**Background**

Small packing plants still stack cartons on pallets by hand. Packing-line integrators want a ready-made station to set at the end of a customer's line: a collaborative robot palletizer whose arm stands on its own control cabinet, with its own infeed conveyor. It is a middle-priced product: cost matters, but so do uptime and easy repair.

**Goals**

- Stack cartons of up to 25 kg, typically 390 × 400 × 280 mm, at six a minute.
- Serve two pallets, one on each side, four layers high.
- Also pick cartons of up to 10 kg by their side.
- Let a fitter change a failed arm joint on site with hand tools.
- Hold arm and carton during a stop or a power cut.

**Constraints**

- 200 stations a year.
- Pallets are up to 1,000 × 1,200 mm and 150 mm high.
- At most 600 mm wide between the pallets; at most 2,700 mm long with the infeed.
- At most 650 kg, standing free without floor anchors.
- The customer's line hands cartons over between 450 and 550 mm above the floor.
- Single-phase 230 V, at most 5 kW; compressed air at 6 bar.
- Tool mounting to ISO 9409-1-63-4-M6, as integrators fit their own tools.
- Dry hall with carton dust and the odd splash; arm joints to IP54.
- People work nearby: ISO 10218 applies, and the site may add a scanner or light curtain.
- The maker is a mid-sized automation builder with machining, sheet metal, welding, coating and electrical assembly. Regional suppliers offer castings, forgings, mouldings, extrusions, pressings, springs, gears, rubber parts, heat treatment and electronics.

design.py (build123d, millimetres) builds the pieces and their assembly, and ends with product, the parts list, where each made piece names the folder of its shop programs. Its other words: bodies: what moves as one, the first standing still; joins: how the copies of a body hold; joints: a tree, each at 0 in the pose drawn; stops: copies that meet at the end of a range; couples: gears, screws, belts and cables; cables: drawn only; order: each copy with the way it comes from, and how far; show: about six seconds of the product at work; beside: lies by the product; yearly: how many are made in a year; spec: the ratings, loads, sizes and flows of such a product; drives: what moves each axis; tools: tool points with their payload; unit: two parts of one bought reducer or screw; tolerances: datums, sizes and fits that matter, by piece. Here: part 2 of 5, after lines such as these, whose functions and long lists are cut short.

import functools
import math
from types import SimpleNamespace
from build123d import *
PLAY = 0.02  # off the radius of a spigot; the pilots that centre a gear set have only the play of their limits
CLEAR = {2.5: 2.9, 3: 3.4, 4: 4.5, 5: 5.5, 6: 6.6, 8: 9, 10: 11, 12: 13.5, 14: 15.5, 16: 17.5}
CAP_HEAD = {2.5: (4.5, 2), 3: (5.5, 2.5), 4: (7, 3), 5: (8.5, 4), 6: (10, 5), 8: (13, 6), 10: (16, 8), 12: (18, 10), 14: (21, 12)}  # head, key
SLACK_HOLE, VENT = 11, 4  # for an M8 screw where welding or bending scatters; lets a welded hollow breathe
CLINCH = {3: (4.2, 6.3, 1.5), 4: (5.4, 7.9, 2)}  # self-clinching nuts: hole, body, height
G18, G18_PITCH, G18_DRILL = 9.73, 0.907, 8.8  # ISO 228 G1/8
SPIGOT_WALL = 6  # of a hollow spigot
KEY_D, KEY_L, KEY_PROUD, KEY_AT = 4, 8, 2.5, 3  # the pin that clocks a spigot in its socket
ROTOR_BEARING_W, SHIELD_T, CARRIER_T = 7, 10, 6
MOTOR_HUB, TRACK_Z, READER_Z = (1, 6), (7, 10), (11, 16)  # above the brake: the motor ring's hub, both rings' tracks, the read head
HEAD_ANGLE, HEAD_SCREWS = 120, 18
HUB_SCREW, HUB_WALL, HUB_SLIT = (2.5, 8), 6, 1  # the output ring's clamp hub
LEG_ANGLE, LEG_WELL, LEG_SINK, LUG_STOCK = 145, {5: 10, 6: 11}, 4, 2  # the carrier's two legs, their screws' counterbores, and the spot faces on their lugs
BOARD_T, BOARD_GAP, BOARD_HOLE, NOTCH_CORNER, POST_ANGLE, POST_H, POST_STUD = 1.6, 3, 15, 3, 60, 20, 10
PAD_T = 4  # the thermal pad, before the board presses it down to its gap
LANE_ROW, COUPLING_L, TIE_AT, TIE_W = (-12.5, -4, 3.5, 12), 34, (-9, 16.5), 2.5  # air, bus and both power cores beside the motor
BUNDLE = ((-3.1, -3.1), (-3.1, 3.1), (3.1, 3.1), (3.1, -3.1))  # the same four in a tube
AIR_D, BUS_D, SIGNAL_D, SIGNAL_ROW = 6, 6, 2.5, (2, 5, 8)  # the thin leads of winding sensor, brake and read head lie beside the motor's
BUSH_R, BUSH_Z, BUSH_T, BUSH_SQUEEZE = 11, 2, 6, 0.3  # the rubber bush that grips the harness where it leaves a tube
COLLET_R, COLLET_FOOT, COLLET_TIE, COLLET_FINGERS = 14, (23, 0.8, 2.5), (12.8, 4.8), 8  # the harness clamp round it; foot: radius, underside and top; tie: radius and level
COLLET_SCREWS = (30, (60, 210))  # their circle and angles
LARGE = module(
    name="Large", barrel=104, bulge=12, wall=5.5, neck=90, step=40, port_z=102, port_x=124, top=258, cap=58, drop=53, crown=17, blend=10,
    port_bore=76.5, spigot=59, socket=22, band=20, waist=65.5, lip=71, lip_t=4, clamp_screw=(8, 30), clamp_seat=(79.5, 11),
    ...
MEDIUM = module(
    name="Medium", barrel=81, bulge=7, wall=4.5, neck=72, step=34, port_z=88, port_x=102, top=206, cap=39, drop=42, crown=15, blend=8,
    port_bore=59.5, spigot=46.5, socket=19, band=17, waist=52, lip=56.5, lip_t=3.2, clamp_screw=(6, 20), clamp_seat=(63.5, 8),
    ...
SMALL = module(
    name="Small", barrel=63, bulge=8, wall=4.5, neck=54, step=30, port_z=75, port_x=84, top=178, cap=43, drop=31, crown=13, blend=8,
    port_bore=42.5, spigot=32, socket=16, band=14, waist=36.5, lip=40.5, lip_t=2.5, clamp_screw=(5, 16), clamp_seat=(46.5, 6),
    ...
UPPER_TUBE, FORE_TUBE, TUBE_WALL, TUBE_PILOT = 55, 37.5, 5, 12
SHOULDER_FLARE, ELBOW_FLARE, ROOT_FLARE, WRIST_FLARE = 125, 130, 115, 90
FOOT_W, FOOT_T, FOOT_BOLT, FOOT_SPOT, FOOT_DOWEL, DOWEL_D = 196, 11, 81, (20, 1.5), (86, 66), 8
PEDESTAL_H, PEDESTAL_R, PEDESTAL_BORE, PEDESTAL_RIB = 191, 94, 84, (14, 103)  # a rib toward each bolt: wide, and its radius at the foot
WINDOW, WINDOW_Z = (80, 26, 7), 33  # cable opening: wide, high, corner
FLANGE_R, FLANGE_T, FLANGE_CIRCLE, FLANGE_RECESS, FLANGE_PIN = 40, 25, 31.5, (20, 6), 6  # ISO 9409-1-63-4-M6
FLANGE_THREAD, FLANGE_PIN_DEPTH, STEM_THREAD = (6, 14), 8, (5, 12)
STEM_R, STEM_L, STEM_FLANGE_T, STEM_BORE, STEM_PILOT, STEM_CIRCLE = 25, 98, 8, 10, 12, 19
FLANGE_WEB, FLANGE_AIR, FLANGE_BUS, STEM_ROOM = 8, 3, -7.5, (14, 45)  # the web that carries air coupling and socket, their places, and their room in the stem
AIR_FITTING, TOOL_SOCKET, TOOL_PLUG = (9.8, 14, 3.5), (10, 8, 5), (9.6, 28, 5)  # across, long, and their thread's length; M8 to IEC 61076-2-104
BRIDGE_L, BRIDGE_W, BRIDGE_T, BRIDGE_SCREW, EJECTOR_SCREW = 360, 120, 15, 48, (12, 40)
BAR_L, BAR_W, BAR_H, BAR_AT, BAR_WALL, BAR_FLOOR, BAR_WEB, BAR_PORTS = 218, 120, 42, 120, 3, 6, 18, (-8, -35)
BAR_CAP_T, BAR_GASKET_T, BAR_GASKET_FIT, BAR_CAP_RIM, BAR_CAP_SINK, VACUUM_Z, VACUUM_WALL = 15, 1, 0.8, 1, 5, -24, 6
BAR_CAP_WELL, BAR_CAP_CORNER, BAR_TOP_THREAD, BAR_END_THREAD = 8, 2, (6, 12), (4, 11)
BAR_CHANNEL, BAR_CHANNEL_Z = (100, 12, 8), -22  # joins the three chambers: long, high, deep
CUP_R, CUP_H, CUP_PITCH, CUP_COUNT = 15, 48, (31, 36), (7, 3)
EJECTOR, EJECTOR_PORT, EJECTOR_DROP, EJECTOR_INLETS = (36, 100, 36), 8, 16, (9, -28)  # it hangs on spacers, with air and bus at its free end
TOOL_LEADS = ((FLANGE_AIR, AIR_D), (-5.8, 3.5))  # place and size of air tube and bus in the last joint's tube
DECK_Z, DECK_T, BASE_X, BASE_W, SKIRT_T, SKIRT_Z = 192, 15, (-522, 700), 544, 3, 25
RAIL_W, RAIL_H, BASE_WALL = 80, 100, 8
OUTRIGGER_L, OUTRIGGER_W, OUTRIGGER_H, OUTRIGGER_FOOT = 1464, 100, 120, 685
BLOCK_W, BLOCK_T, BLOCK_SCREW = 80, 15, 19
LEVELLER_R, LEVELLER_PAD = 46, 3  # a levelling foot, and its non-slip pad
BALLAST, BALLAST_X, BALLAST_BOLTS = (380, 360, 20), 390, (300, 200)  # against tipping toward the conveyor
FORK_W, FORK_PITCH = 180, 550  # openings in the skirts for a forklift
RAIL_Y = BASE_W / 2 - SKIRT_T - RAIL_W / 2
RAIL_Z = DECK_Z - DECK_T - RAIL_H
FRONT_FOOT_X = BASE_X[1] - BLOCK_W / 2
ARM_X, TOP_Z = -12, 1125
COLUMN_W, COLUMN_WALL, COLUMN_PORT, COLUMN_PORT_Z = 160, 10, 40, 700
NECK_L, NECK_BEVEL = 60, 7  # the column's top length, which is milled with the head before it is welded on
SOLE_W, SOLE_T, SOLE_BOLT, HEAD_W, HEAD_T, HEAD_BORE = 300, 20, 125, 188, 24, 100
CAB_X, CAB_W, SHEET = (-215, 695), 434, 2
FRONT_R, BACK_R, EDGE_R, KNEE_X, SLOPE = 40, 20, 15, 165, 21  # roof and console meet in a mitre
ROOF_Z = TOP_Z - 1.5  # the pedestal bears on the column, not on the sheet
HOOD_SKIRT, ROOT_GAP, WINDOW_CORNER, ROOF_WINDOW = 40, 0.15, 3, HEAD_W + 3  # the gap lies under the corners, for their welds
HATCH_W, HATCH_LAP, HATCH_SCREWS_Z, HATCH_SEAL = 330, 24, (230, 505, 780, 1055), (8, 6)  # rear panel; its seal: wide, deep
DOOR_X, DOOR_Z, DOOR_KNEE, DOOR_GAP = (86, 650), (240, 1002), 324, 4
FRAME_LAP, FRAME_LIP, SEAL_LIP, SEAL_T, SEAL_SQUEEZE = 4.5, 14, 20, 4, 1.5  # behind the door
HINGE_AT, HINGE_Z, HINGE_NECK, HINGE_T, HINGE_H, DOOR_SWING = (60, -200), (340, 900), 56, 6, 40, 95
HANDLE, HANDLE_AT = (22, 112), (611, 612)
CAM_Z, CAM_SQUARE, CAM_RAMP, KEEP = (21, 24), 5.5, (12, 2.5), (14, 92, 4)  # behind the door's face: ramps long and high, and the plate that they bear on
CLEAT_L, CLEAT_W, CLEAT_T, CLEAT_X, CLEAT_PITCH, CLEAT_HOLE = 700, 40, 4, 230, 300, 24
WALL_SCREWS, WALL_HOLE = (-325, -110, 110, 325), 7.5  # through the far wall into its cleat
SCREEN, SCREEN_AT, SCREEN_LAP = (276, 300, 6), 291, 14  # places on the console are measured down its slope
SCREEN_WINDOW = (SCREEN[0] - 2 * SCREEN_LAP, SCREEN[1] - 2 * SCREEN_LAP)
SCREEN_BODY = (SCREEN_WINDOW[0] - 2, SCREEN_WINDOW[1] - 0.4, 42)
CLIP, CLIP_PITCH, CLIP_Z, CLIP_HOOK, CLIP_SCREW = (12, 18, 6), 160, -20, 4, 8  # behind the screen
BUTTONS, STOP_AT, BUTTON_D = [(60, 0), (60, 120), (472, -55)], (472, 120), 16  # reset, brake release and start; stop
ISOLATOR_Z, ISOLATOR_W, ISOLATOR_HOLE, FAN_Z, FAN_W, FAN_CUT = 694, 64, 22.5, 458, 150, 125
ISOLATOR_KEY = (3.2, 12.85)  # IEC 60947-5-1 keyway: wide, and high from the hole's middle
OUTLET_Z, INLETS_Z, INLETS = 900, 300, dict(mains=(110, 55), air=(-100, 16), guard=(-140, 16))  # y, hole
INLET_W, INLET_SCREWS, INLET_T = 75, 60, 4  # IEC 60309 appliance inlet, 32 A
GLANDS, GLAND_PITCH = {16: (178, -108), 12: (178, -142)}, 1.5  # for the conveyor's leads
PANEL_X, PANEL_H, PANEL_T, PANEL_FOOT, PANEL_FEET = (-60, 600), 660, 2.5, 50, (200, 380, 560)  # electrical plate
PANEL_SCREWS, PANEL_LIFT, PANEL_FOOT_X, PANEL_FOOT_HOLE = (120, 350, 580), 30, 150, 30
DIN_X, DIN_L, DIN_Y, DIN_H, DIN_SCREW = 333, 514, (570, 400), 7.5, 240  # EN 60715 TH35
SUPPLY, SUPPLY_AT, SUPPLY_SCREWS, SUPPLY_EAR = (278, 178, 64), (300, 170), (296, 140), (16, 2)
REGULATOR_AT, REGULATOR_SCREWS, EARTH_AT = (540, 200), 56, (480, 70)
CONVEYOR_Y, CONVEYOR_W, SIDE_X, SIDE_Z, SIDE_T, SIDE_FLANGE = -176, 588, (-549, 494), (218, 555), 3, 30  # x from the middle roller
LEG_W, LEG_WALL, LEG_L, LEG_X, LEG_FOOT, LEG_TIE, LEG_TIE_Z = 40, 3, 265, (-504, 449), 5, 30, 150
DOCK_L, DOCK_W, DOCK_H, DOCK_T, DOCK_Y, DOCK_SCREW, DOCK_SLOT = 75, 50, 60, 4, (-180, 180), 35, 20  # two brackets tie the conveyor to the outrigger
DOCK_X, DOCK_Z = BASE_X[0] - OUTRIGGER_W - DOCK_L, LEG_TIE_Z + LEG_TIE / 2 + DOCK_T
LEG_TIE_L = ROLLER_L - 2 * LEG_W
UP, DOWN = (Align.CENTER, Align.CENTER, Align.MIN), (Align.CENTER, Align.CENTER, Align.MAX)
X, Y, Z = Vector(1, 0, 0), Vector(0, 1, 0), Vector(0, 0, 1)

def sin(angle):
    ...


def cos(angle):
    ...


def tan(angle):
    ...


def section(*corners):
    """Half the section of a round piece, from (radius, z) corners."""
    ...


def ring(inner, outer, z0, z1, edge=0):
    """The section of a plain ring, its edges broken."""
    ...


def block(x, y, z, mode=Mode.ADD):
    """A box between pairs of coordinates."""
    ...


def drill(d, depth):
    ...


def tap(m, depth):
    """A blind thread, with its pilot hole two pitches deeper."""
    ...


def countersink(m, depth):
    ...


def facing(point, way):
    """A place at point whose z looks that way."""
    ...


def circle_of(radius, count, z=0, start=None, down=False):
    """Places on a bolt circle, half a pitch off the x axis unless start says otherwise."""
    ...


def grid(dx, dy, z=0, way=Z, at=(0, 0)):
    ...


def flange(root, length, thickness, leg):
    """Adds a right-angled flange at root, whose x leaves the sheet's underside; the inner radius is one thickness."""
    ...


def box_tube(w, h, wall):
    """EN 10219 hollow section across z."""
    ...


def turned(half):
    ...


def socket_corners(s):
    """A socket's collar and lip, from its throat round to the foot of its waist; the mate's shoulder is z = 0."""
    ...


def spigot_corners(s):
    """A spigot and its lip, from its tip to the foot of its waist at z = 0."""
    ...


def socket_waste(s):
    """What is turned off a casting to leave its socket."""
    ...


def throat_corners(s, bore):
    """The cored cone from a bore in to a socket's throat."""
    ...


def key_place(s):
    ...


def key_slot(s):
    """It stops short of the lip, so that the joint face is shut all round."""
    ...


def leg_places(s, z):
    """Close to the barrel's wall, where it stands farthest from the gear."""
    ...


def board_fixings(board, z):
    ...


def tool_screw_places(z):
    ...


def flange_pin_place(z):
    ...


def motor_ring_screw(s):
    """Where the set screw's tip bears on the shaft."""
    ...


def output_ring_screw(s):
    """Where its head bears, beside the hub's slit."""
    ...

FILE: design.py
def make_motor_ring(s):
    """Slides on against the brake's hub and is held by a set screw, so that it comes off for service."""
    (low, high), top, bore, rim = [s.ring_z + z for z in MOTOR_HUB], s.ring_z + TRACK_Z[1], s.hub + s.tight + PLAY, s.head_r + 6
    with BuildPart() as encoder:
        revolve(section((bore, low, 0.3), (rim, low), (rim, top), (s.head_r + 0.5, top), (s.head_r + 0.5, high), (bore, high)), Axis.Z)
        with Locations(motor_ring_screw(s) * Pos(0, 0, rim - bore + 1)):
            drill(3, rim - bore + 2)
    return encoder.part


def make_output_ring(s):
    """Slides on against the tube's shoulder; its slit hub grips the tube all round (screw 0.4 N m, holds 5 N m), and its sleeve runs in the carrier's bearing."""
    (low, top), bore, sleeve, end = [s.ring_z + z for z in TRACK_Z], s.tube_seat + PLAY, s.tail[0] - 0.005, s.carrier_z + CARRIER_T
    with BuildPart() as encoder:
        revolve(section((bore, low, 0.2), (s.head_r - 0.5, low), (s.head_r - 0.5, top), (s.ring_collar, top), (s.ring_collar, s.carrier_z - 0.5), (sleeve, s.carrier_z - 0.5),
                        (sleeve, end, 0.3), (bore, end)), Axis.Z)
        (x, y, _), far, m = output_ring_screw(s).position, s.ring_collar + 1, HUB_SCREW[0]
        for z in (top, s.carrier_z - 0.5):
            block((-far, 0), (-far, far), (z, z + 0.4), mode=Mode.SUBTRACT)
        block((-far, 0), (-HUB_SLIT / 2, HUB_SLIT / 2), (top, s.carrier_z - 0.5), mode=Mode.SUBTRACT)
        block((-far, x + CAP_HEAD[m][0] / 2 + 0.1), (-far, y), (top, s.carrier_z - 0.5), mode=Mode.SUBTRACT)
        with Locations(output_ring_screw(s)):
            drill(CLEAR[m], -y)
            drill(m, far)
    return encoder.part


def head_screw_places(s, z):
    return [Rot(0, 0, HEAD_ANGLE) * Pos(s.head_r + 4, y, z) for y in (-HEAD_SCREWS / 2, HEAD_SCREWS / 2)]


def make_read_head(s):
    with BuildPart() as head:
        with Locations(Rot(0, 0, HEAD_ANGLE)):
            block((s.ring_collar + 1, s.head_r + 9), (-13, 13), (s.ring_z + READER_Z[0], s.carrier_z - 0.5))
            block((s.tail[1], s.head_r + 9), (-13, 13), (s.carrier_z - 0.5, s.carrier_z))
        with Locations(*head_screw_places(s, s.carrier_z)):
            drill(3, READER_Z[1] - READER_Z[0])
    return head.part


def shelf_outline(radius, offset, flat, notch, hole):
    """A ring with a flat for the harness in front and a notch for the motor's leads behind."""
    with BuildSketch() as outline:
        with Locations((-offset, 0)):
            Circle(radius)
        with Locations((flat + radius, 0)):
            Rectangle(2 * radius, 2 * radius, mode=Mode.SUBTRACT)
        with Locations((-notch[0] - radius, 0)):
            RectangleRounded(2 * radius, notch[1], NOTCH_CORNER, mode=Mode.SUBTRACT)
        Circle(hole, mode=Mode.SUBTRACT)
    return outline.sketch


def carrier_outline(s, stock=0):
    """stock: what is left in the bearing's seat for the mill."""
    return shelf_outline(s.barrel - 5.5, s.bulge, s.lane - 4, (max(s.can + 4, s.board.notch[0]), s.lead + 4 - 2 * s.lead_row[0]), s.tail[1] + PLAY - stock)


def tie_places(s):
    return [Pos(s.lane + TIE_AT[0], side * TIE_AT[1], CARRIER_T) for side in (-1, 1)]


def make_carrier(s):
    """Holds the read head and the cable tube's rear bearing, on which it is centred before its legs are screwed down; the legs lead the board's heat into the housing."""
    m = s.leg_screw[0]
    with BuildPart() as carrier:
        extrude(carrier_outline(s), amount=CARRIER_T)
        with Locations(*board_fixings(s.board, CARRIER_T), *collet_screw_places(CARRIER_T)):
            drill(3, CARRIER_T)
        with Locations(*head_screw_places(s, CARRIER_T)):
            drill(CLEAR[3], CARRIER_T)
        with Locations(*tie_places(s)):
            drill(4, CARRIER_T)
        with Locations(*leg_places(s, CARRIER_T)):
            drill(CLEAR[m], CARRIER_T)
            drill(LEG_WELL[m], LEG_SINK)
    return carrier.part


def carrier_leg_section(s):
    bore, (d, length) = CLEAR[s.leg_screw[0]] / 2, s.leg
    return section((bore, 0), (d / 2, 0, 0.3), (d / 2, length, 0.3), (bore, length))


def make_carrier_leg(s):
    return turned(carrier_leg_section(s))


def make_cable_tie():
    """Goes through the carrier and round the harness, so that no pull reaches a plug; the lane lies at its origin."""
    x, y = TIE_AT
    with BuildPart() as tie:
        with BuildSketch(), Locations((4 - 15, 0)):
            RectangleRounded(30, 2 * y + 1, 4)
            RectangleRounded(28, 2 * y - 1, 3, mode=Mode.SUBTRACT)
        extrude(amount=-TIE_W)
        split(bisect_by=Plane.YZ.offset(x - TIE_W / 2))
        for side in (-1, 1):
            block((x - TIE_W / 2, x + TIE_W / 2), (side * y - 0.5, side * y + 0.5), (0, CARRIER_T))
        block((x - TIE_W / 2, x + TIE_W / 2), (-y - 0.5, y + 0.5), (CARRIER_T, CARRIER_T + 1))
    return tie.part


def collet_screw_places(z):
    radius, angles = COLLET_SCREWS
    return [Pos(radius * cos(angle), radius * sin(angle), z) for angle in angles]


def make_harness_clamp():
    """Bridges the tail bearing and lines the board's hole; a tie draws its fingers on to the bush, so that the twist ends here and not at plugs and lugs."""
    (foot, under, over), (groove, low), top = COLLET_FOOT, COLLET_TIE, BUSH_Z + BUSH_T + 0.4
    with BuildPart() as clamp:
        with BuildSketch():
            for angle in COLLET_SCREWS[1]:
                SlotCenterPoint((foot * cos(angle), foot * sin(angle)), (COLLET_SCREWS[0] * cos(angle), COLLET_SCREWS[0] * sin(angle)), 11)
            Circle(foot, mode=Mode.SUBTRACT)
        extrude(amount=over)
        revolve(section((BUSH_R - 2, under, 0.3), (foot, under), (foot, over), (COLLET_R, over), (COLLET_R, low), (groove, low), (groove, low + TIE_W + 0.2),
                        (COLLET_R, low + TIE_W + 0.2), (COLLET_R, top), (BUSH_R, top, 0.5), (BUSH_R, BUSH_Z), (BUSH_R - 2, BUSH_Z)), Axis.Z)
        with Locations((0, 0, over)), PolarLocations(groove, COLLET_FINGERS):
            Box(6, 1.5, top, align=UP, mode=Mode.SUBTRACT)
        with Locations(*collet_screw_places(over)):
            countersink(3, over)
    return clamp.part


def bundle(core):
    """Place and size of air tube, bus and both power cores."""
    return list(zip(BUNDLE, (AIR_D, BUS_D, core, core)))


TOOL_BUNDLE = [((x, 0), d) for x, d in TOOL_LEADS]


def make_harness_bush(leads):
    """Slit, to go round leads that have their plugs on; it is drawn before the clamp squeezes it."""
    with BuildPart() as bush:
        with BuildSketch():
            Circle(BUSH_R + BUSH_SQUEEZE)
            for at, d in leads:
                with Locations(at):
                    Circle(d / 2, mode=Mode.SUBTRACT)
            if len(leads) > 2:
                Polygon(*[at for at, _ in leads][::-1], align=None, mode=Mode.SUBTRACT)
            with Locations((1, 0)):
                Rectangle(2 * BUSH_R, 0.6, align=(Align.MAX, Align.CENTER), mode=Mode.SUBTRACT)
        extrude(amount=BUSH_T)
    return bush.part


def make_clamp_tie():
    radius, z = COLLET_TIE
    with BuildPart() as tie:
        revolve(ring(radius, radius + 1, z, z + TIE_W), Axis.Z)
        block((-radius - 4.5, -radius - 0.8), (-2, 2), (z, z + TIE_W))
    return tie.part


def make_coupling(d, wall):
    """Parts a core or the air tube, so that a board or a joint comes off alone; the lead is drawn unbroken through it"""
    return turned(ring(d / 2, d / 2 + wall, -COUPLING_L, 0, 0.5))


def board_outline(board):
    return shelf_outline(board.radius, board.offset, board.flat, board.notch, BOARD_HOLE)


def make_drive_board(board):
    with BuildPart() as bare:
        extrude(board_outline(board), amount=BOARD_T)
        with Locations(*board_fixings(board, BOARD_T)):
            drill(3.2, BOARD_T)
    return bare.part


def make_thermal_pad(board):
    """Drawn before it is squeezed by a quarter; being putty, it then relaxes and doesn't bow the board."""
    with BuildPart() as pad:
        Box(*board.pad, PAD_T, align=UP)
    return pad.part


SIZES = {s.name: s for s in (LARGE, MEDIUM, SMALL)}


# ---------------------------------------------------------------- pedestal and links
def pedestal_blank(under=0, over=0):
    """The solid outside, with stock under the foot and over the socket."""
    s, shoulder, (width, toe) = LARGE, PEDESTAL_H - LARGE.band, PEDESTAL_RIB
    top, collar = PEDESTAL_H + s.joint_z + over, [(s.neck + 0.9, shoulder + over)] * (over > 0) + [(s.lip + over + 1, shoulder + over)]
    with BuildPart() as rib:
        for z, reach, across in ((FOOT_T, toe, width), (shoulder - 2, s.neck, width - 5)):
            with BuildSketch(Plane.XY.offset(z)), Locations((reach, 0)):
                RectangleRounded(20, across, 3, align=(Align.MAX, Align.CENTER))
        loft(ruled=True)
    with BuildPart() as blank:
        revolve(section((0, FOOT_T), (PEDESTAL_R, FOOT_T), (s.neck + 1, shoulder), *collar, (s.lip + over + 0.5, top), (0, top)), Axis.Z)
        with PolarLocations(0, 4, 45):
            add(rib.part)
        with BuildSketch(Plane.XY.offset(-under)):
            RectangleRounded(FOOT_W + 2 * under * tan(1.5), FOOT_W + 2 * under * tan(1.5), 10 + under * tan(1.5))
        extrude(amount=FOOT_T + under, taper=1.5)
    return blank.part


def pedestal_room(past, stock=0):
    """The cored room; it tapers on past both faces and their stock."""
    s, low, high = LARGE, -stock, PEDESTAL_H + LARGE.joint_z + stock
    cone = [(radius, PEDESTAL_H + z) for radius, z in throat_corners(s, s.port_bore + 2)]
    return turned(section((0, low - past), (PEDESTAL_BORE - past / 8, low - past), (PEDESTAL_BORE, low), *cone, (s.throat, high), (s.throat - past / 8, high + past), (0, high + past)))


def dowel_places(z):
    return [Pos(side * FOOT_DOWEL[0], side * FOOT_DOWEL[1], z) for side in (1, -1)]


WINDOW_PLANE = Plane((0, -PEDESTAL_R, WINDOW_Z), X, -Y)
PEDESTAL_SOCKET = Plane((0, 0, PEDESTAL_H), -Y, Z)


def make_pedestal():
    s = LARGE
    with BuildPart() as pedestal:
        add(pedestal_blank())
        add(pedestal_room(1), mode=Mode.SUBTRACT)
        with Locations(PEDESTAL_SOCKET):
            add([socket_waste(s), key_slot(s)], mode=Mode.SUBTRACT)
        with Locations(*grid(2 * FOOT_BOLT, 2 * FOOT_BOLT, FOOT_T)):
            drill(CLEAR[12], FOOT_T)
            drill(*FOOT_SPOT)
        with Locations(*dowel_places(FOOT_T)):
            drill(DOWEL_D + 0.02, FOOT_T)
        with BuildSketch(WINDOW_PLANE):
            RectangleRounded(*WINDOW)
        extrude(amount=-30, mode=Mode.SUBTRACT)
    return pedestal.part


def make_window_grommet():
    """Closes the pedestal's cable opening, which the harness doesn't use on a cabinet."""
    with BuildPart() as grommet:
        with BuildSketch(Plane.XY.offset(-10)):
            RectangleRounded(*WINDOW)
            offset(amount=0.4)
        extrude(amount=-4)
    return grommet.part


def flare_section(s, tube, length, socket=False, waist=True):
    """A link's swelling end, with a spigot or a socket at z = 0 and a pilot for the tube; without its waist it is the piece before grooving."""
    start = s.band if socket else 0
    end, fall = start + length, s.neck - tube
    radius = (length**2 + fall**2) / (2 * fall)
    turn = Vector(s.neck - 0.12 * fall, start + 0.12 * length)
    pilot, bore = tube - TUBE_WALL - 0.2, tube - TUBE_WALL - 4
    mouth, joint = (s.throat, [(r, -z) for r, z in socket_corners(s)]) if socket else (s.spigot - SPIGOT_WALL, [(s.spigot - SPIGOT_WALL, -s.socket), *spigot_corners(s)])
    inside = [(bore, end - 0.12 * length), (mouth, start + 0.3 * length)] if mouth > bore else [(bore, bore - mouth), (mouth, 0)]
    with BuildSketch(Plane.XZ) as half:
        with BuildLine():
            Polyline((tube, end), (pilot, end), (pilot, end + TUBE_PILOT - 1), (pilot - 1, end + TUBE_PILOT), (bore, end + TUBE_PILOT), *inside,
                     *(joint if waist else [*joint[:-3], (s.lip, start)]), (s.neck, start))
            RadiusArc((s.neck, start), turn, -0.12 * radius)
            RadiusArc(turn, (tube, end), 0.88 * radius)
        make_face()
    return half.sketch


def make_link_end(s, tube, length):
    with BuildPart() as end:
        revolve(flare_section(s, tube, length), Axis.Z)
        with Locations(key_place(s)):
            drill(KEY_D - 0.02, SPIGOT_WALL + 1)
    return end.part


def make_forearm_root():
    with BuildPart() as root:
        revolve(flare_section(MEDIUM, FORE_TUBE, ROOT_FLARE, socket=True), Axis.Z)
        with Locations(Rot(180, 0, 0)):
            add(key_slot(MEDIUM), mode=Mode.SUBTRACT)
    return root.part


def make_link_tube(radius, length):
    return turned(ring(radius - TUBE_WALL, radius, 0, length))


# ---------------------------------------------------------------- gripper; its x lies across the bars
def stem_section():
    room, depth = STEM_ROOM
    return section((room, 5, 1), (FLANGE_RECESS[0] - PLAY, 5, 0.5), (FLANGE_RECESS[0] - PLAY, 0), (FLANGE_R, 0, 0.5), (FLANGE_R, -STEM_FLANGE_T, 0.5), (STEM_R, -STEM_FLANGE_T, 1),
                   (STEM_R, -STEM_L, 0.5), (STEM_PILOT, -STEM_L), (STEM_PILOT, -STEM_L - 4, 0.5), (STEM_BORE, -STEM_L - 4, 0.5), (STEM_BORE, STEM_BORE - room - depth), (room, -depth))


def bridge_screw_places(z):
    return circle_of(STEM_CIRCLE, 4, z, down=True)


def make_stem():
    with BuildPart() as stem:
        revolve(stem_section(), Axis.Z)
        with Locations(*tool_screw_places(-STEM_FLANGE_T)):
            drill(CLEAR[6], STEM_FLANGE_T)
        with Locations(flange_pin_place(-STEM_FLANGE_T)):
            drill(FLANGE_PIN + 0.02, STEM_FLANGE_T)
        with Locations(*bridge_screw_places(-STEM_L)):
            tap(*STEM_THREAD)
    return stem.part


def bar_screw_places(z):
    return [place for side in (-1, 1) for place in grid(2 * BAR_WEB, 2 * BRIDGE_SCREW, z, at=(side * BAR_AT, 0))]


def ejector_screw_places(z):
    return [facing((side * EJECTOR_SCREW[0], side * EJECTOR_SCREW[1], z), -Z) for side in (-1, 1)]


def bridge_outline():
    with BuildSketch() as outline:
        RectangleRounded(BRIDGE_L, BRIDGE_W, 4)
        Circle(STEM_PILOT + 0.15, mode=Mode.SUBTRACT)
        with Locations((-100, 0), (100, 0)):
            RectangleRounded(124, 74, 10, mode=Mode.SUBTRACT)  # lightening
    return outline.sketch


def make_bridge():
    with BuildPart() as bridge:
        extrude(bridge_outline(), amount=BRIDGE_T)
        with Locations(*bar_screw_places(BRIDGE_T)):
            countersink(6, BRIDGE_T)
        with Locations(*bridge_screw_places(0)):
            countersink(5, BRIDGE_T)
        with Locations(*ejector_screw_places(0)):
            drill(4, BRIDGE_T)
    return bridge.part


def bar_profile():
    """Three vacuum chambers, with screw ribs on the webs and a groove along each side."""
    half, top, floor = BAR_W / 2, -BAR_WALL, BAR_FLOOR - BAR_H
    with BuildSketch() as profile:
        RectangleRounded(BAR_W, BAR_H, 1.5, align=(Align.CENTER, Align.MAX))
        with Locations((0, top)):
            Rectangle(BAR_W - 2 * BAR_WALL, top - floor, align=(Align.CENTER, Align.MAX), mode=Mode.SUBTRACT)
        with Locations((-BAR_WEB, 0), (BAR_WEB, 0)):
            Rectangle(BAR_WALL, BAR_H, align=(Align.CENTER, Align.MAX))
            Rectangle(11, 17, align=(Align.CENTER, Align.MAX))
            with Locations((0, -BAR_H)):
                Rectangle(9, 12, align=(Align.CENTER, Align.MIN))
        with Locations((2.5 - half, -12), (half - 2.5, -12)):
            Rectangle(5, 10)
        with Locations((VACUUM_WALL / 2 - half, VACUUM_Z), (half - VACUUM_WALL / 2, VACUUM_Z)):
            Rectangle(VACUUM_WALL, 14)
        with Locations((-half, -12), (half, -12)):
            Rectangle(4, 4, mode=Mode.SUBTRACT)
    return profile.sketch


def cup_places():
    return [Pos((j - (CUP_COUNT[1] - 1) / 2) * CUP_PITCH[1], (i - (CUP_COUNT[0] - 1) / 2) * CUP_PITCH[0], -BAR_H) for j in range(CUP_COUNT[1]) for i in range(CUP_COUNT[0])]


def bar_end_places(y):
    return [facing((x, y, z), Y if y > 0 else -Y) for x in (-BAR_WEB, BAR_WEB) for z in BAR_PORTS]


VACUUM_PORT = facing((-BAR_W / 2, 0, VACUUM_Z), -X)


def make_cup_bar():
    with BuildPart() as bar:
        with BuildSketch(Plane.XZ):
            add(bar_profile())
        extrude(amount=BAR_L / 2, both=True)
        with Locations(*[place * Rot(180, 0, 0) for place in cup_places()]):
            drill(G18, BAR_FLOOR)
        with Locations(VACUUM_PORT):
            drill(G18, VACUUM_WALL)
        with Locations(*grid(2 * BAR_WEB, 2 * BRIDGE_SCREW)):
            tap(*BAR_TOP_THREAD)
        with Locations(*bar_end_places(BAR_L / 2), *bar_end_places(-BAR_L / 2)):
            tap(*BAR_END_THREAD)
    return bar.part


def bar_cap_places(z):
    return [Pos(x, y, z) for x in (-BAR_WEB, BAR_WEB) for y in BAR_PORTS]


def bar_end_outline(rim):
    with BuildSketch() as outline:
        with Locations((0, -BAR_H / 2)):
            RectangleRounded(BAR_W + 2 * rim, BAR_H + 2 * rim, BAR_CAP_CORNER)
        with Locations(*bar_cap_places(0)):
            Circle(CLEAR[4] / 2, mode=Mode.SUBTRACT)
    return outline.sketch


def make_bar_cap():
    with BuildPart() as cap:
        extrude(bar_end_outline(BAR_CAP_RIM), amount=BAR_CAP_T)
        with Locations(*bar_cap_places(BAR_CAP_T)):
            drill(BAR_CAP_WELL, BAR_CAP_SINK)
        with BuildSketch(), Locations((0, BAR_CHANNEL_Z)):
            SlotOverall(*BAR_CHANNEL[:2])
        extrude(amount=BAR_CHANNEL[2], mode=Mode.SUBTRACT)
    return cap.part


def make_bar_gasket():
    with BuildPart() as gasket:
        extrude(bar_end_outline(0), amount=BAR_GASKET_T)
        with BuildSketch(), Locations((0, BAR_CHANNEL_Z)):
            SlotOverall(*BAR_CHANNEL[:2])
        extrude(amount=BAR_GASKET_T, mode=Mode.SUBTRACT)
    return gasket.part


def make_suction_cup():
    """Two and a half folds on a G1/8 nipple."""
    r, h = CUP_R, CUP_H
    return turned(section((2, BAR_FLOOR), (G18 / 2, BAR_FLOOR), (G18 / 2, 0), (7, 0), (7, -7), (9, -8), (9, -14), (r, -20), (9, -26), (r, -32), (9, -38), (r, 1 - h), (r, -h),
                          (r - 1.5, -h), (7, -38), (7, -14), (2, -12)))


def make_push_in_fitting():
    return turned(section((3, -6), (G18 / 2, -6), (G18 / 2, 0), (7, 0), (7, 16, 1), (4, 16), (4, 4), (3, 4)))


def make_air_fitting():
    """Round push-in fitting, M5, with a hexagon socket in its bore."""
    d, length, stud = AIR_FITTING
    seat = length - EJECTOR_PORT
    return turned(section((1.3, -stud), (2.5, -stud), (2.5, 0), (d / 2, 0), (d / 2, length, 0.5), (AIR_D / 2, length), (AIR_D / 2, seat), (1.3, seat)))


def make_tool_socket():
    d, length, stud = TOOL_SOCKET
    return turned(section((0, -stud), (4, -stud), (4, 0), (d / 2, 0), (d / 2, length), (4, length), (4, 1), (0, 1)))


def make_tool_plug():
    d, length, stud = TOOL_PLUG
    return turned(section((0, -stud), (4, -stud), (4, 0), (d / 2, 0), (d / 2, length, 2), (0, length)))


def make_ejector_plug():
    d, length, stud = TOOL_PLUG
    return turned(section((0, stud + 2), (4, stud + 2), (4, 0), (d / 2, 0), (d / 2, length, 2), (0, length)))


EJECTOR_AIR, EJECTOR_BUS = (facing((side * EJECTOR_INLETS[0], EJECTOR[1] / 2, EJECTOR_INLETS[1]), Y) for side in (1, -1))


def make_ejector():
    with BuildPart() as ejector:
        Box(*EJECTOR, align=DOWN)
        chamfer(ejector.edges().filter_by(Axis.Y), 2)
        with Locations(facing((0, -EJECTOR[1] / 2, -EJECTOR[2] / 2), -Y)):
            Cylinder(10, 30, align=UP)  # silencer
        with Locations(*ejector_screw_places(-EJECTOR[2])):
            drill(CLEAR[4], EJECTOR[2])
        with Locations(EJECTOR_AIR):
            add(turned(ring(AIR_D / 2, AIR_D, 0, EJECTOR_PORT)))
        with Locations(EJECTOR_BUS):
            Cylinder(4, TOOL_PLUG[2], align=UP)
        with Locations(*[facing((side * EJECTOR[0] / 2, 0, VACUUM_Z + EJECTOR_DROP), X * side) for side in (-1, 1)]):
            drill(8, EJECTOR_PORT)
    return ejector.part


# ---------------------------------------------------------------- base
def sole_bolt_places(z):
    return [Pos(i * SOLE_BOLT, j * SOLE_BOLT, z) for i in (-1, 0, 1) for j in (-1, 0, 1) if i or j]


def cleat_screw_places(z):
    return [Pos(CLEAT_X + k * CLEAT_PITCH, side * (CAB_W / 2 - SHEET - CLEAT_HOLE), z) for side in (-1, 1) for k in (-1, 0, 1)]


def panel_foot_places(z):
    return [Pos(x, COLUMN_W / 2 + PANEL_T - PANEL_FOOT_HOLE, z) for x in PANEL_FEET]


def deck_threads():
    """Place and size of each tapped hole in the deck."""
    heavy = [Pos(ARM_X, 0) * place for place in sole_bolt_places(DECK_T)] + grid(*BALLAST_BOLTS, DECK_T, at=(BALLAST_X, 0))
    return [(place, 12) for place in heavy] + [(place, 8) for place in cleat_screw_places(DECK_T) + panel_foot_places(DECK_T)]


def make_deck():
    with BuildPart() as deck:
        block(BASE_X, (-BASE_W / 2, BASE_W / 2), (0, DECK_T))
        for place, m in deck_threads():
            with Locations(place):
                drill(m, DECK_T)
        for m, at in GLANDS.items():
            with Locations((*at, DECK_T)):
                drill(m, DECK_T)
    return deck.part


def foot_holes(z, h):
    """Under a tube that lies along z: the foot's stem and the two screws of its block, with their sizes."""
    return [(facing((k * BLOCK_SCREW, -h / 2, z + k * BLOCK_SCREW), -Y), 8 if k else CLEAR[16]) for k in (-1, 0, 1)]


RAIL_HOLES = foot_holes(FRONT_FOOT_X - BASE_X[0], RAIL_H)
OUTRIGGER_HOLES = (foot_holes(OUTRIGGER_L / 2 - OUTRIGGER_FOOT, OUTRIGGER_H) + foot_holes(OUTRIGGER_L / 2 + OUTRIGGER_FOOT, OUTRIGGER_H)
                   + [(facing((-OUTRIGGER_W / 2, DOCK_Z - DOCK_SCREW - DECK_Z + OUTRIGGER_H / 2, OUTRIGGER_L / 2 - CONVEYOR_Y - y), -X), 8) for y in DOCK_Y])
CROSS_L = 2 * RAIL_Y - RAIL_W
CROSS_HOLES = [(facing((0, -RAIL_H / 2, CROSS_L / 2), -Y), VENT)]
LEG_TIE_HOLES = [(facing((0, side * LEG_TIE / 2, LEG_TIE_L / 2 + y), Y * side), CLEAR[8]) for y in DOCK_Y for side in (-1, 1)]


def make_tube(w, h, wall, length, holes=()):
    with BuildPart() as tube:
        extrude(box_tube(w, h, wall), amount=length)
        for place, d in holes:
            with Locations(place):
                drill(d, wall + 1)
    return tube.part


def make_plate(length, width, thickness, corner=0):
    with BuildPart() as plate:
        Box(length, width, thickness, align=UP)
        if corner:
            fillet(plate.edges().filter_by(Axis.Z), corner)
    return plate.part


def make_skirt():
    """Open below for a forklift's forks, which bear on the rails and not on the sheet."""
    height = DECK_Z - DECK_T - SKIRT_Z
    with BuildPart() as skirt:
        add(make_plate(BASE_X[1] - BASE_X[0], height, SKIRT_T))
        for x in (-FORK_PITCH / 2, FORK_PITCH / 2):
            block((x - FORK_W / 2, x + FORK_W / 2), (-height / 2 - 1, RAIL_Z + 3 - SKIRT_Z - height / 2), (0, SKIRT_T), mode=Mode.SUBTRACT)
    return skirt.part


def make_outrigger_lid():
    return make_plate(OUTRIGGER_W, OUTRIGGER_H, SKIRT_T, 2 * BASE_WALL)


def make_base_front():
    """Closes the base's end, cut away where the foot blocks show."""
    half, notch = BASE_W / 2 - SKIRT_T, RAIL_Y - BLOCK_W / 2 - 1
    with BuildPart() as front:
        block((-half, half), (RAIL_Z, DECK_Z - DECK_T), (0, SKIRT_T))
        block((-notch, notch), (SKIRT_Z + 5, RAIL_Z), (0, SKIRT_T))
    return front.part


def block_screw_places(z, way):
    return [facing((k * BLOCK_SCREW, k * BLOCK_SCREW, z), way) for k in (-1, 1)]


def make_foot_block():
    """Its screws lie flush, so that a spanner swings on the foot's lock nut."""
    with BuildPart() as foot_block:
        Box(BLOCK_W, BLOCK_W - 1, BLOCK_T, align=UP)
        with Locations((0, 0, BLOCK_T)):
            drill(16, BLOCK_T)
        with Locations(*block_screw_places(0, -Z)):
            countersink(8, BLOCK_T)
    return foot_block.part


def make_levelling_foot():
    with BuildPart() as foot:
        revolve(section((0, LEVELLER_PAD), (LEVELLER_R, LEVELLER_PAD, 1), (LEVELLER_R, 18, 3), (14, 23), (8, 23), (8, 120, 1), (0, 120)), Axis.Z)
        with BuildSketch(Plane.XY.offset(23)):
            RegularPolygon(9.5, 6, major_radius=False)
        extrude(amount=10)
    return foot.part


def make_foot_pad():
    return turned(section((0, 0), (LEVELLER_R - 2, 0), (LEVELLER_R - 2, LEVELLER_PAD), (0, LEVELLER_PAD)))


def make_ballast():
    with BuildPart() as ballast:
        add(make_plate(*BALLAST, 10))
        with Locations(*grid(*BALLAST_BOLTS, BALLAST[2])):
            drill(14.5, BALLAST[2])
    return ballast.part

# ---------------------------------------------------------------- column
def make_column_sole():
    with BuildPart() as sole:
        add(make_plate(SOLE_W, SOLE_W, SOLE_T, 15))
        with Locations(*sole_bolt_places(SOLE_T)):
            drill(CLEAR[12], SOLE_T)
    return sole.part


COLUMN_MOUTH = Plane((COLUMN_W / 2, 0, COLUMN_PORT_Z), Y, X).location
COLUMN_HOLES = [(COLUMN_MOUTH, COLUMN_PORT), *[(COLUMN_MOUTH * place, 3) for place in collet_screw_places(0)], *[(facing((0, COLUMN_W / 2, y - SOLE_T), Y), 8) for y in PANEL_SCREWS]]


def make_column_neck():
    """Bevelled for its butt weld, which lies too far from the head to warp the seat; the station is levelled on that seat."""
    with BuildPart() as neck:
        extrude(box_tube(COLUMN_W, COLUMN_W, COLUMN_WALL), amount=NECK_L)
        chamfer(neck.faces().sort_by(Axis.Z)[0].outer_wire().edges(), NECK_BEVEL)
    return neck.part


def make_column_head():
    with BuildPart() as head:
        add(make_plate(HEAD_W, HEAD_W, HEAD_T, 3))
        with Locations((0, 0, HEAD_T)):
            drill(HEAD_BORE, HEAD_T)
        with Locations(*grid(2 * FOOT_BOLT, 2 * FOOT_BOLT, HEAD_T)):
            drill(12, HEAD_T)
        with Locations(*dowel_places(HEAD_T)):
            drill(DOWEL_D - 0.02, HEAD_T)
    return head.part


# ---------------------------------------------------------------- cabinet shell
CONSOLE = Plane((KNEE_X, 0, ROOF_Z), (cos(SLOPE), 0, -sin(SLOPE)), (sin(SLOPE), 0, cos(SLOPE)))
DOOR_SIDE = Plane((0, -CAB_W / 2, 0), X, -Y)
END_WALL = Plane((CAB_X[1], 0, 0), Y, X)
BACK_WALL = Plane((CAB_X[0], 0, 0), -Y, -X)
SEAM_Z = ROOF_Z - HOOD_SKIRT
MITRE = Plane((KNEE_X, 0, ROOF_Z), z_dir=(cos(SLOPE / 2), 0, -sin(SLOPE / 2)))
CONSOLE_L = (CAB_X[1] - FRONT_R - KNEE_X + EDGE_R * sin(SLOPE)) / cos(SLOPE)  # down the slope to the front corners
HOOD_FRONT_Z = CONSOLE.from_local_coords((CONSOLE_L, 0, -HOOD_SKIRT)).Z
HOOD_SEAM = [(KNEE_X - HOOD_SKIRT * tan(SLOPE / 2), SEAM_Z), (CONSOLE.from_local_coords((CONSOLE_L, 0, -HOOD_SKIRT)).X, HOOD_FRONT_Z)]
REAR_CORNER = Vector(CAB_X[0] + BACK_R, CAB_W / 2 - BACK_R)


@functools.cache
def cabinet_body(inset, floor=DECK_Z):
    """The cabinet as a solid, or with an inset the room in it."""
    with BuildPart() as body:
        block((CAB_X[0] + inset, CAB_X[1] - inset), (inset - CAB_W / 2, CAB_W / 2 - inset), (floor, ROOF_Z - inset))
        split(bisect_by=CONSOLE.offset(-inset), keep=Keep.BOTTOM)
        fillet(body.edges().filter_by(Axis.Z).group_by(Axis.X)[-1], FRONT_R - inset)
        fillet(body.edges().filter_by(Axis.Z).group_by(Axis.X)[0], BACK_R - inset)
        roof = [face for face in body.faces() if face.normal_at().Z > 0.5]
        edges = [edge for face in roof for edge in face.edges()]
        fillet([edge for edge in edges if edges.count(edge) == 1], EDGE_R - inset)
    return body.part


def under_hood():
    with BuildPart() as below:
        with BuildSketch(Plane.XZ):
            Polygon((CAB_X[0] - 10, 0), (CAB_X[1] + 10, 0), (CAB_X[1] + 10, HOOD_FRONT_Z), *HOOD_SEAM[::-1], (CAB_X[0] - 10, SEAM_Z), align=None)
        extrude(amount=CAB_W, both=True)
    return below.part


@functools.cache
def hood_shell():
    """The top of the cabinet: two bent panels and four corners, welded to each other and to the wall and dressed flush."""
    with BuildPart() as hood:
        add(cabinet_body(0))
        add(cabinet_body(SHEET), mode=Mode.SUBTRACT)
        add(under_hood(), mode=Mode.SUBTRACT)
    return hood.part


def rear_corner_room(side, mode):
    block((CAB_X[0] - 1, REAR_CORNER.X), sorted((side * REAR_CORNER.Y, side * CAB_W)), (SEAM_Z - 1, TOP_Z), mode=mode)


def front_corner_room(side, mode):
    with Locations(CONSOLE):
        block((CONSOLE_L, CONSOLE_L + 2 * FRONT_R), sorted((side * (CAB_W / 2 - FRONT_R), side * CAB_W)), (-2 * HOOD_SKIRT, 1), mode=mode)


def make_roof():
    with BuildPart() as roof:
        add(hood_shell())
        split(bisect_by=MITRE, keep=Keep.BOTTOM)
        for side in (-1, 1):
            rear_corner_room(side, Mode.SUBTRACT)
        with BuildSketch(Plane.XY.offset(ROOF_Z)), Locations((ARM_X, 0)):
            RectangleRounded(ROOF_WINDOW, ROOF_WINDOW, WINDOW_CORNER)
        extrude(amount=-SHEET, mode=Mode.SUBTRACT)
    return roof.part


def make_console():
    with BuildPart() as console:
        add(hood_shell())
        split(bisect_by=MITRE, keep=Keep.TOP)
        for side in (-1, 1):
            front_corner_room(side, Mode.SUBTRACT)
        with BuildSketch(CONSOLE), Locations((SCREEN_AT, 0)):
            RectangleRounded(*SCREEN_WINDOW, WINDOW_CORNER)
        extrude(amount=-SHEET, mode=Mode.SUBTRACT)
        with Locations(CONSOLE), Locations(*BUTTONS, STOP_AT):
            drill(BUTTON_D + 0.2, SHEET)
    return console.part


def make_rear_corner():
    with BuildPart() as corner:
        add(hood_shell())
        rear_corner_room(1, Mode.INTERSECT)
        split(bisect_by=Plane.XY.offset(SEAM_Z + ROOT_GAP))
    return corner.part


def make_front_corner(side):
    with BuildPart() as corner:
        add(hood_shell())
        front_corner_room(side, Mode.INTERSECT)
        split(bisect_by=Plane.XY.offset(HOOD_FRONT_Z + ROOT_GAP))
    return corner.part


def door_outline(grow):
    """The opening in the wall, grown or shrunk all round."""
    (x0, x1), (z0, z1) = DOOR_X, DOOR_Z
    with BuildSketch() as outline:
        Polygon((x0, z0), (x1, z0), (x1, z1 - (x1 - DOOR_KNEE) * tan(SLOPE)), (DOOR_KNEE, z1), (x0, z1), align=None)
        if grow:
            offset(amount=grow, kind=Kind.INTERSECTION)
        fillet(outline.vertices(), 2)
    return outline.sketch


def hatch_screw_places(z):
    return [Pos(side * (HATCH_W + HATCH_LAP) / 2, height, z) for side in (-1, 1) for height in HATCH_SCREWS_Z]


def isolator_cutout(play=0):
    with BuildSketch() as cutout:
        Circle(ISOLATOR_HOLE / 2 - play)
        Rectangle(ISOLATOR_KEY[0] - 2 * play, ISOLATOR_KEY[1] - play, align=(Align.CENTER, Align.MIN))
    return cutout.sketch


def wall_screw_places():
    return [facing((CLEAT_X + x, CAB_W / 2, DECK_Z + CLEAT_HOLE), Y) for x in WALL_SCREWS]


def make_wall():
    with BuildPart() as wall:
        add(cabinet_body(0))
        add(cabinet_body(SHEET), mode=Mode.SUBTRACT)
        add(under_hood(), mode=Mode.INTERSECT)
        extrude(DOOR_SIDE * door_outline(0), amount=-SHEET, mode=Mode.SUBTRACT)
        block((CAB_X[0] - 1, CAB_X[0] + 5), (-HATCH_W / 2, HATCH_W / 2), (0, TOP_Z), mode=Mode.SUBTRACT)
        with Locations(BACK_WALL), Locations(*hatch_screw_places(0)):
            drill(CLINCH[4][0], SHEET)
        with Locations(*wall_screw_places()):
            drill(WALL_HOLE, SHEET)
        extrude(END_WALL * Pos(0, ISOLATOR_Z) * isolator_cutout(), amount=-SHEET, mode=Mode.SUBTRACT)
        with Locations(END_WALL), Locations((0, FAN_Z)):
            Box(FAN_CUT, FAN_CUT, SHEET, align=DOWN, mode=Mode.SUBTRACT)
    return wall.part


def inlet_screw_places(z, way=Z):
    return grid(INLET_SCREWS, INLET_SCREWS, z, way, at=(-INLETS["mains"][0], INLETS_Z))


def make_rear_panel():
    """Service panel with the air outlet and the inlets"""
    half = HATCH_W / 2 + HATCH_LAP
    with BuildPart() as panel:
        block((-half, half), (DECK_Z + 2, SEAM_Z + 8), (0, SHEET))
        fillet(panel.edges().filter_by(Axis.Z), 4)
        with Locations(*hatch_screw_places(SHEET)):
            drill(CLEAR[5], SHEET)
        with Locations((0, OUTLET_Z, SHEET)):
            Box(FAN_CUT, FAN_CUT, SHEET, align=DOWN, mode=Mode.SUBTRACT)
        for y, d in INLETS.values():
            with Locations((-y, INLETS_Z, SHEET)):
                drill(d + 0.2, SHEET)
        with Locations(*inlet_screw_places(SHEET)):
            drill(CLINCH[4][0], SHEET)
    return panel.part


def make_rear_panel_seal():
    """Foam strip on the panel's inside, laid 1.5 mm past the opening's edge, so that wall, roof and deck squeeze it; drawn at its full width within that edge."""
    half, (width, depth) = HATCH_W / 2, HATCH_SEAL
    with BuildPart() as seal:
        block((-half, half), (DECK_Z, SEAM_Z), (-depth, 0))
        block((width - half, half - width), (DECK_Z + width, SEAM_Z - width), (-depth, 0), mode=Mode.SUBTRACT)
    return seal.part


def cleat_hole_places():
    return [Pos(k * CLEAT_PITCH, CLEAT_HOLE, CLEAT_T) for k in (-1, 0, 1)]


def make_cleat():
    with BuildPart() as cleat:
        block((-CLEAT_L / 2, CLEAT_L / 2), (0, CLEAT_W), (0, CLEAT_T))
        block((-CLEAT_L / 2, CLEAT_L / 2), (0, CLEAT_T), (0, CLEAT_W))
        with Locations(*cleat_hole_places()):
            drill(SLACK_HOLE, CLEAT_T)
    return cleat.part


def cleat_thread_places():
    return [facing((x, 0, CLEAT_HOLE), -Y) for x in WALL_SCREWS]


def make_far_cleat():
    """Bolted to the deck before the shell comes down, as no driver reaches behind the electrical plate."""
    with BuildPart() as cleat:
        add(make_cleat())
        with Locations(*cleat_thread_places()):
            drill(6, CLEAT_T)
    return cleat.part


def make_door():
    with BuildPart() as door:
        extrude(door_outline(-DOOR_GAP), amount=SHEET)
        with BuildSketch(), Locations(HANDLE_AT):
            SlotOverall(HANDLE[1] - 4, HANDLE[0] - 4, rotation=90)
        extrude(amount=SHEET, mode=Mode.SUBTRACT)
    return door.part


KEEP_AT = (DOOR_X[1] - FRAME_LIP + KEEP[0] / 2, HANDLE_AT[1])


def make_door_frame():
    """Stitch-welded behind the wall; the door shuts flush on its lip."""
    with BuildPart() as frame:
        extrude(door_outline(FRAME_LAP), amount=SHEET)
        extrude(door_outline(-FRAME_LIP), amount=SHEET, mode=Mode.SUBTRACT)
    return frame.part


def make_door_seal():
    """Soft foam on the frame's edge, with a bead that the door squeezes and a leg behind the frame, which is snipped away at the keep."""
    with BuildPart() as seal:
        extrude(door_outline(-DOOR_GAP), amount=SEAL_T - SHEET)
        with Locations(KEEP_AT):
            Box(KEEP[0], KEEP[1] + 2, SEAL_T, align=UP, mode=Mode.SUBTRACT)
        extrude(door_outline(-FRAME_LIP), amount=SEAL_T + SEAL_SQUEEZE)
        extrude(door_outline(-SEAL_LIP), amount=SEAL_T + SEAL_SQUEEZE, mode=Mode.SUBTRACT)
    return seal.part


HINGE_WALL = -CAB_W / 2 + SHEET - HINGE_AT[1]  # the sheet's inner face, from the hinge's pin


def make_hinge_bracket():
    with BuildPart() as bracket:
        half = HINGE_H / 2 + 5
        block((-18, 6), (HINGE_WALL, HINGE_WALL + 3), (-half, half))
        for z in ((-half, 4.8 - half), (half - 4.8, half)):
            block((-8, 6), (HINGE_WALL, 7), z)
        Cylinder(3, 2 * half)
    return bracket.part


def make_hinge_arm():
    """A goose neck that carries the door out round the opening's edge, until its spoke meets the seal."""
    seal, half = Vector(DOOR_X[0] + SEAL_LIP - HINGE_AT[0], HINGE_WALL + SEAL_T), HINGE_T / 2
    spoke = DOOR_SWING + math.degrees(math.atan2(seal.Y, seal.X) + math.asin(half / seal.length))
    with BuildPart() as arm:
        with BuildSketch():
            Circle(HINGE_NECK + half)
            Circle(HINGE_NECK - half, mode=Mode.SUBTRACT)
            Polygon((0, 0), (0, HINGE_WALL), (90, HINGE_WALL), (90, 90), (90 * cos(spoke), 90 * sin(spoke)), align=None, mode=Mode.INTERSECT)
            Rectangle(HINGE_NECK + 1, HINGE_T, rotation=spoke, align=(Align.MIN, Align.CENTER))
            with Locations((HINGE_NECK - half, HINGE_WALL)):
                Rectangle(36, HINGE_T, align=Align.MIN)
            Circle(6)
            Circle(3.05, mode=Mode.SUBTRACT)
        extrude(amount=HINGE_H / 2, both=True)
    return arm.part


def make_handle():
    """Flush pull with the latch's barrel behind it."""
    with BuildPart() as handle:
        with BuildSketch():
            SlotOverall(HANDLE[1], HANDLE[0], rotation=90)
        extrude(amount=1.5)
        with BuildSketch():
            SlotOverall(HANDLE[1] - 4, HANDLE[0] - 4, rotation=90)
        extrude(amount=-5)
        Cylinder(HANDLE[0] / 2 - 2, CAM_Z[0] - 0.1, align=DOWN)
        with BuildSketch(Plane.XY.offset(1.5)):
            SlotOverall(HANDLE[1] - 8, HANDLE[0] - 8, rotation=90)
        extrude(amount=-5, mode=Mode.SUBTRACT)
        drill(HANDLE[0] - 9, 12.5)
        drill(8.1, CAM_Z[0])
    return handle.part


def make_latch():
    """Double-bit insert, which takes a key, with a square for the cam."""
    with BuildPart() as latch:
        revolve(section((0, -CAM_Z[0]), (4, -CAM_Z[0]), (4, -12.4), (6, -12.4), (6, -10), (0, -10)), Axis.Z)
        block((-1.5, 1.5), (-5.5, 5.5), (-10, -1))
        block((-CAM_SQUARE / 2, CAM_SQUARE / 2), (-CAM_SQUARE / 2, CAM_SQUARE / 2), (0.2 - CAM_Z[1], -CAM_Z[0]))
        with Locations(facing((0, 0, -CAM_Z[1]), -Z)):
            drill(4, 10)
    return latch.part


def make_latch_cam():
    """Its ramp meets the keep with the seal unsqueezed, and draws the door in."""
    (run, rise), face, land = CAM_RAMP, -2 * SHEET - KEEP[2], 3
    half, back = land + run, face - rise - 2
    with BuildPart() as cam:
        block((-8, 30), (-8, 8), (-CAM_Z[1], -CAM_Z[0]))
        block((27, 30), (-8, 8), (-CAM_Z[1], back))
        with BuildSketch(Plane.YZ.offset(27)):
            Polygon((-half, back), (half, back), (half, face - rise), (land, face), (-land, face), (-half, face - rise), align=None)
        extrude(amount=17)
        Box(CAM_SQUARE + 0.1, CAM_SQUARE + 0.1, CAM_Z[1], align=DOWN, mode=Mode.SUBTRACT)
    return cam.part


# ---------------------------------------------------------------- panel devices: the sheet's outer face at z = 0
def clip_places():
    """On the flanks of the screen's body; y looks outward."""
    return [Rot(0, 0, turn) * Pos(side * CLIP_PITCH / 2, SCREEN_BODY[1] / 2, CLIP_Z) for turn in (0, 180) for side in (-1, 1)]


def make_screen_clip():
    """Hooks into the screen; its screw bears on the back of the sheet."""
    with BuildPart() as clip:
        block((-CLIP[0] / 2, CLIP[0] / 2), (-CLIP_HOOK, CLIP[1] - CLIP_HOOK), (0, CLIP[2]))
        with Locations((0, CLIP_SCREW, CLIP[2])):
            drill(4, CLIP[2])
    return clip.part


def make_screen():
    length, width, height = SCREEN
    with BuildPart() as screen:
        add(make_plate(length, width, height, 5))
        with Locations((0, 0, height)):
            Box(length - 20, width - 20, 0.5, align=DOWN, mode=Mode.SUBTRACT)
        with Locations((0, 0, -SCREEN_BODY[2])):
            add(make_plate(*SCREEN_BODY, WINDOW_CORNER))
        with Locations(*clip_places()):
            Box(CLIP[0] + 0.2, 2 * CLIP_HOOK, CLIP[2] + 0.2, align=UP, mode=Mode.SUBTRACT)
    return screen.part


def make_button():
    return turned(section((0, -36), (7, -36), (7, -16), (BUTTON_D / 2, -16), (BUTTON_D / 2, 0), (10, 0), (10, 2.5, 1), (7, 2.5), (7, 3.5, 0.5), (0, 3.5)))


def make_stop_button():
    return turned(section((0, -42), (7, -42), (7, -16), (BUTTON_D / 2, -16), (BUTTON_D / 2, 0), (10, 0), (10, 2), (6, 2), (6, 6), (12, 6), (12, 11, 2), (0, 12)))


def make_isolator_plate():
    with BuildPart() as plate:
        add(make_plate(ISOLATOR_W, ISOLATOR_W, 7, 6))
        Cylinder(11, 16, align=DOWN)
        extrude(isolator_cutout(0.25), amount=-SHEET)
    return plate.part


def make_isolator_knob():
    with BuildPart() as knob:
        Cylinder(17, 5, align=UP)
        with BuildSketch(Plane.XY.offset(5)):
            SlotOverall(48, 11, rotation=-35)
        extrude(amount=16)
    return knob.part


def make_isolator():
    with BuildPart() as switch:
        Box(52, 64, 62, align=DOWN)
        drill(22, 10 - SHEET)
    return switch.part


def make_grille(depth):
    """Louvred frame with its filter mat, and behind it depth for a fan."""
    with BuildPart() as grille:
        add(make_plate(FAN_W, FAN_W, 7, 6))
        Box(FAN_CUT - 0.4, FAN_CUT - 0.4, depth, align=DOWN)
        with Locations((0, 0, 7)), GridLocations(0, 12, 1, 10):
            Box(FAN_CUT - 8, 7, 15, align=DOWN, mode=Mode.SUBTRACT)
        with Locations((0, 0, -7)):
            drill(FAN_CUT - 9, depth)
            if depth > 40:
                with Locations((0, 0, -14)):
                    Cylinder(24, depth - 21, align=DOWN)
                    with Locations((0, 0, -10)), PolarLocations(40, 7):
                        Box(40, 26, 2, rotation=(30, 0, 0))
    return grille.part


def make_mains_inlet():
    with BuildPart() as inlet:
        add(make_plate(INLET_W, INLET_W, INLET_T, 6))
        revolve(section((0, -22), (26, -22), (26, 0), (31.5, 0), (31.5, 50, 1), (29, 50), (29, INLET_T), (0, INLET_T)), Axis.Z)
        for place, d in zip(circle_of(12.5, 3, INLET_T, -90), (8, 6, 6)):
            with Locations(place):
                Cylinder(d / 2, 40, align=UP)
        with Locations(*grid(INLET_SCREWS, INLET_SCREWS, INLET_T)):
            drill(CLEAR[4], INLET_T)
    return inlet.part


def make_bulkhead(d, proud):
    """The air's coupling, or the socket for a guard."""
    return turned(section((0, -22), (d / 2, -22), (d / 2, 0), (d / 2 + 5, 0), (d / 2 + 5, 4), (d / 2 + 1, 4), (d / 2 + 1, proud, 1), (d / 2 - 2, proud), (d / 2 - 2, 5), (0, 5)))


# ---------------------------------------------------------------- electrical plate
def din_screw_places(z):
    return [Pos(DIN_X + k * DIN_SCREW, y, z) for y in DIN_Y for k in (-1, 1)]


def regulator_screw_places(z):
    return [Pos(REGULATOR_AT[0] + k * REGULATOR_SCREWS / 2, REGULATOR_AT[1], z) for k in (-1, 1)]


def panel_column_places(z):
    return [Pos(ARM_X, y, z) for y in PANEL_SCREWS]


def panel_nut_places():
    return [*din_screw_places(0), *regulator_screw_places(0), *grid(*SUPPLY_SCREWS, at=SUPPLY_AT)]


def make_electrical_plate():
    """Its face is z = 0 and its foot lies on y = 0."""
    t = PANEL_T
    with BuildPart() as plate:
        block(PANEL_X, (PANEL_LIFT, PANEL_H), (-t, 0))
        block((PANEL_FOOT_X, PANEL_X[1]), (2 * t, PANEL_LIFT), (-t, 0))
        flange(Plane(((PANEL_FOOT_X + PANEL_X[1]) / 2, 2 * t, -t), -Y, Z), PANEL_X[1] - PANEL_FOOT_X, t, PANEL_FOOT)
        with Locations(*panel_column_places(0), *[facing((x, t, PANEL_FOOT_HOLE - t), Y) for x in PANEL_FEET]):
            drill(SLACK_HOLE, t)
        with Locations(*panel_nut_places()):
            drill(CLINCH[4][0], t)
        with Locations(EARTH_AT):
            drill(6, t)
    return plate.part
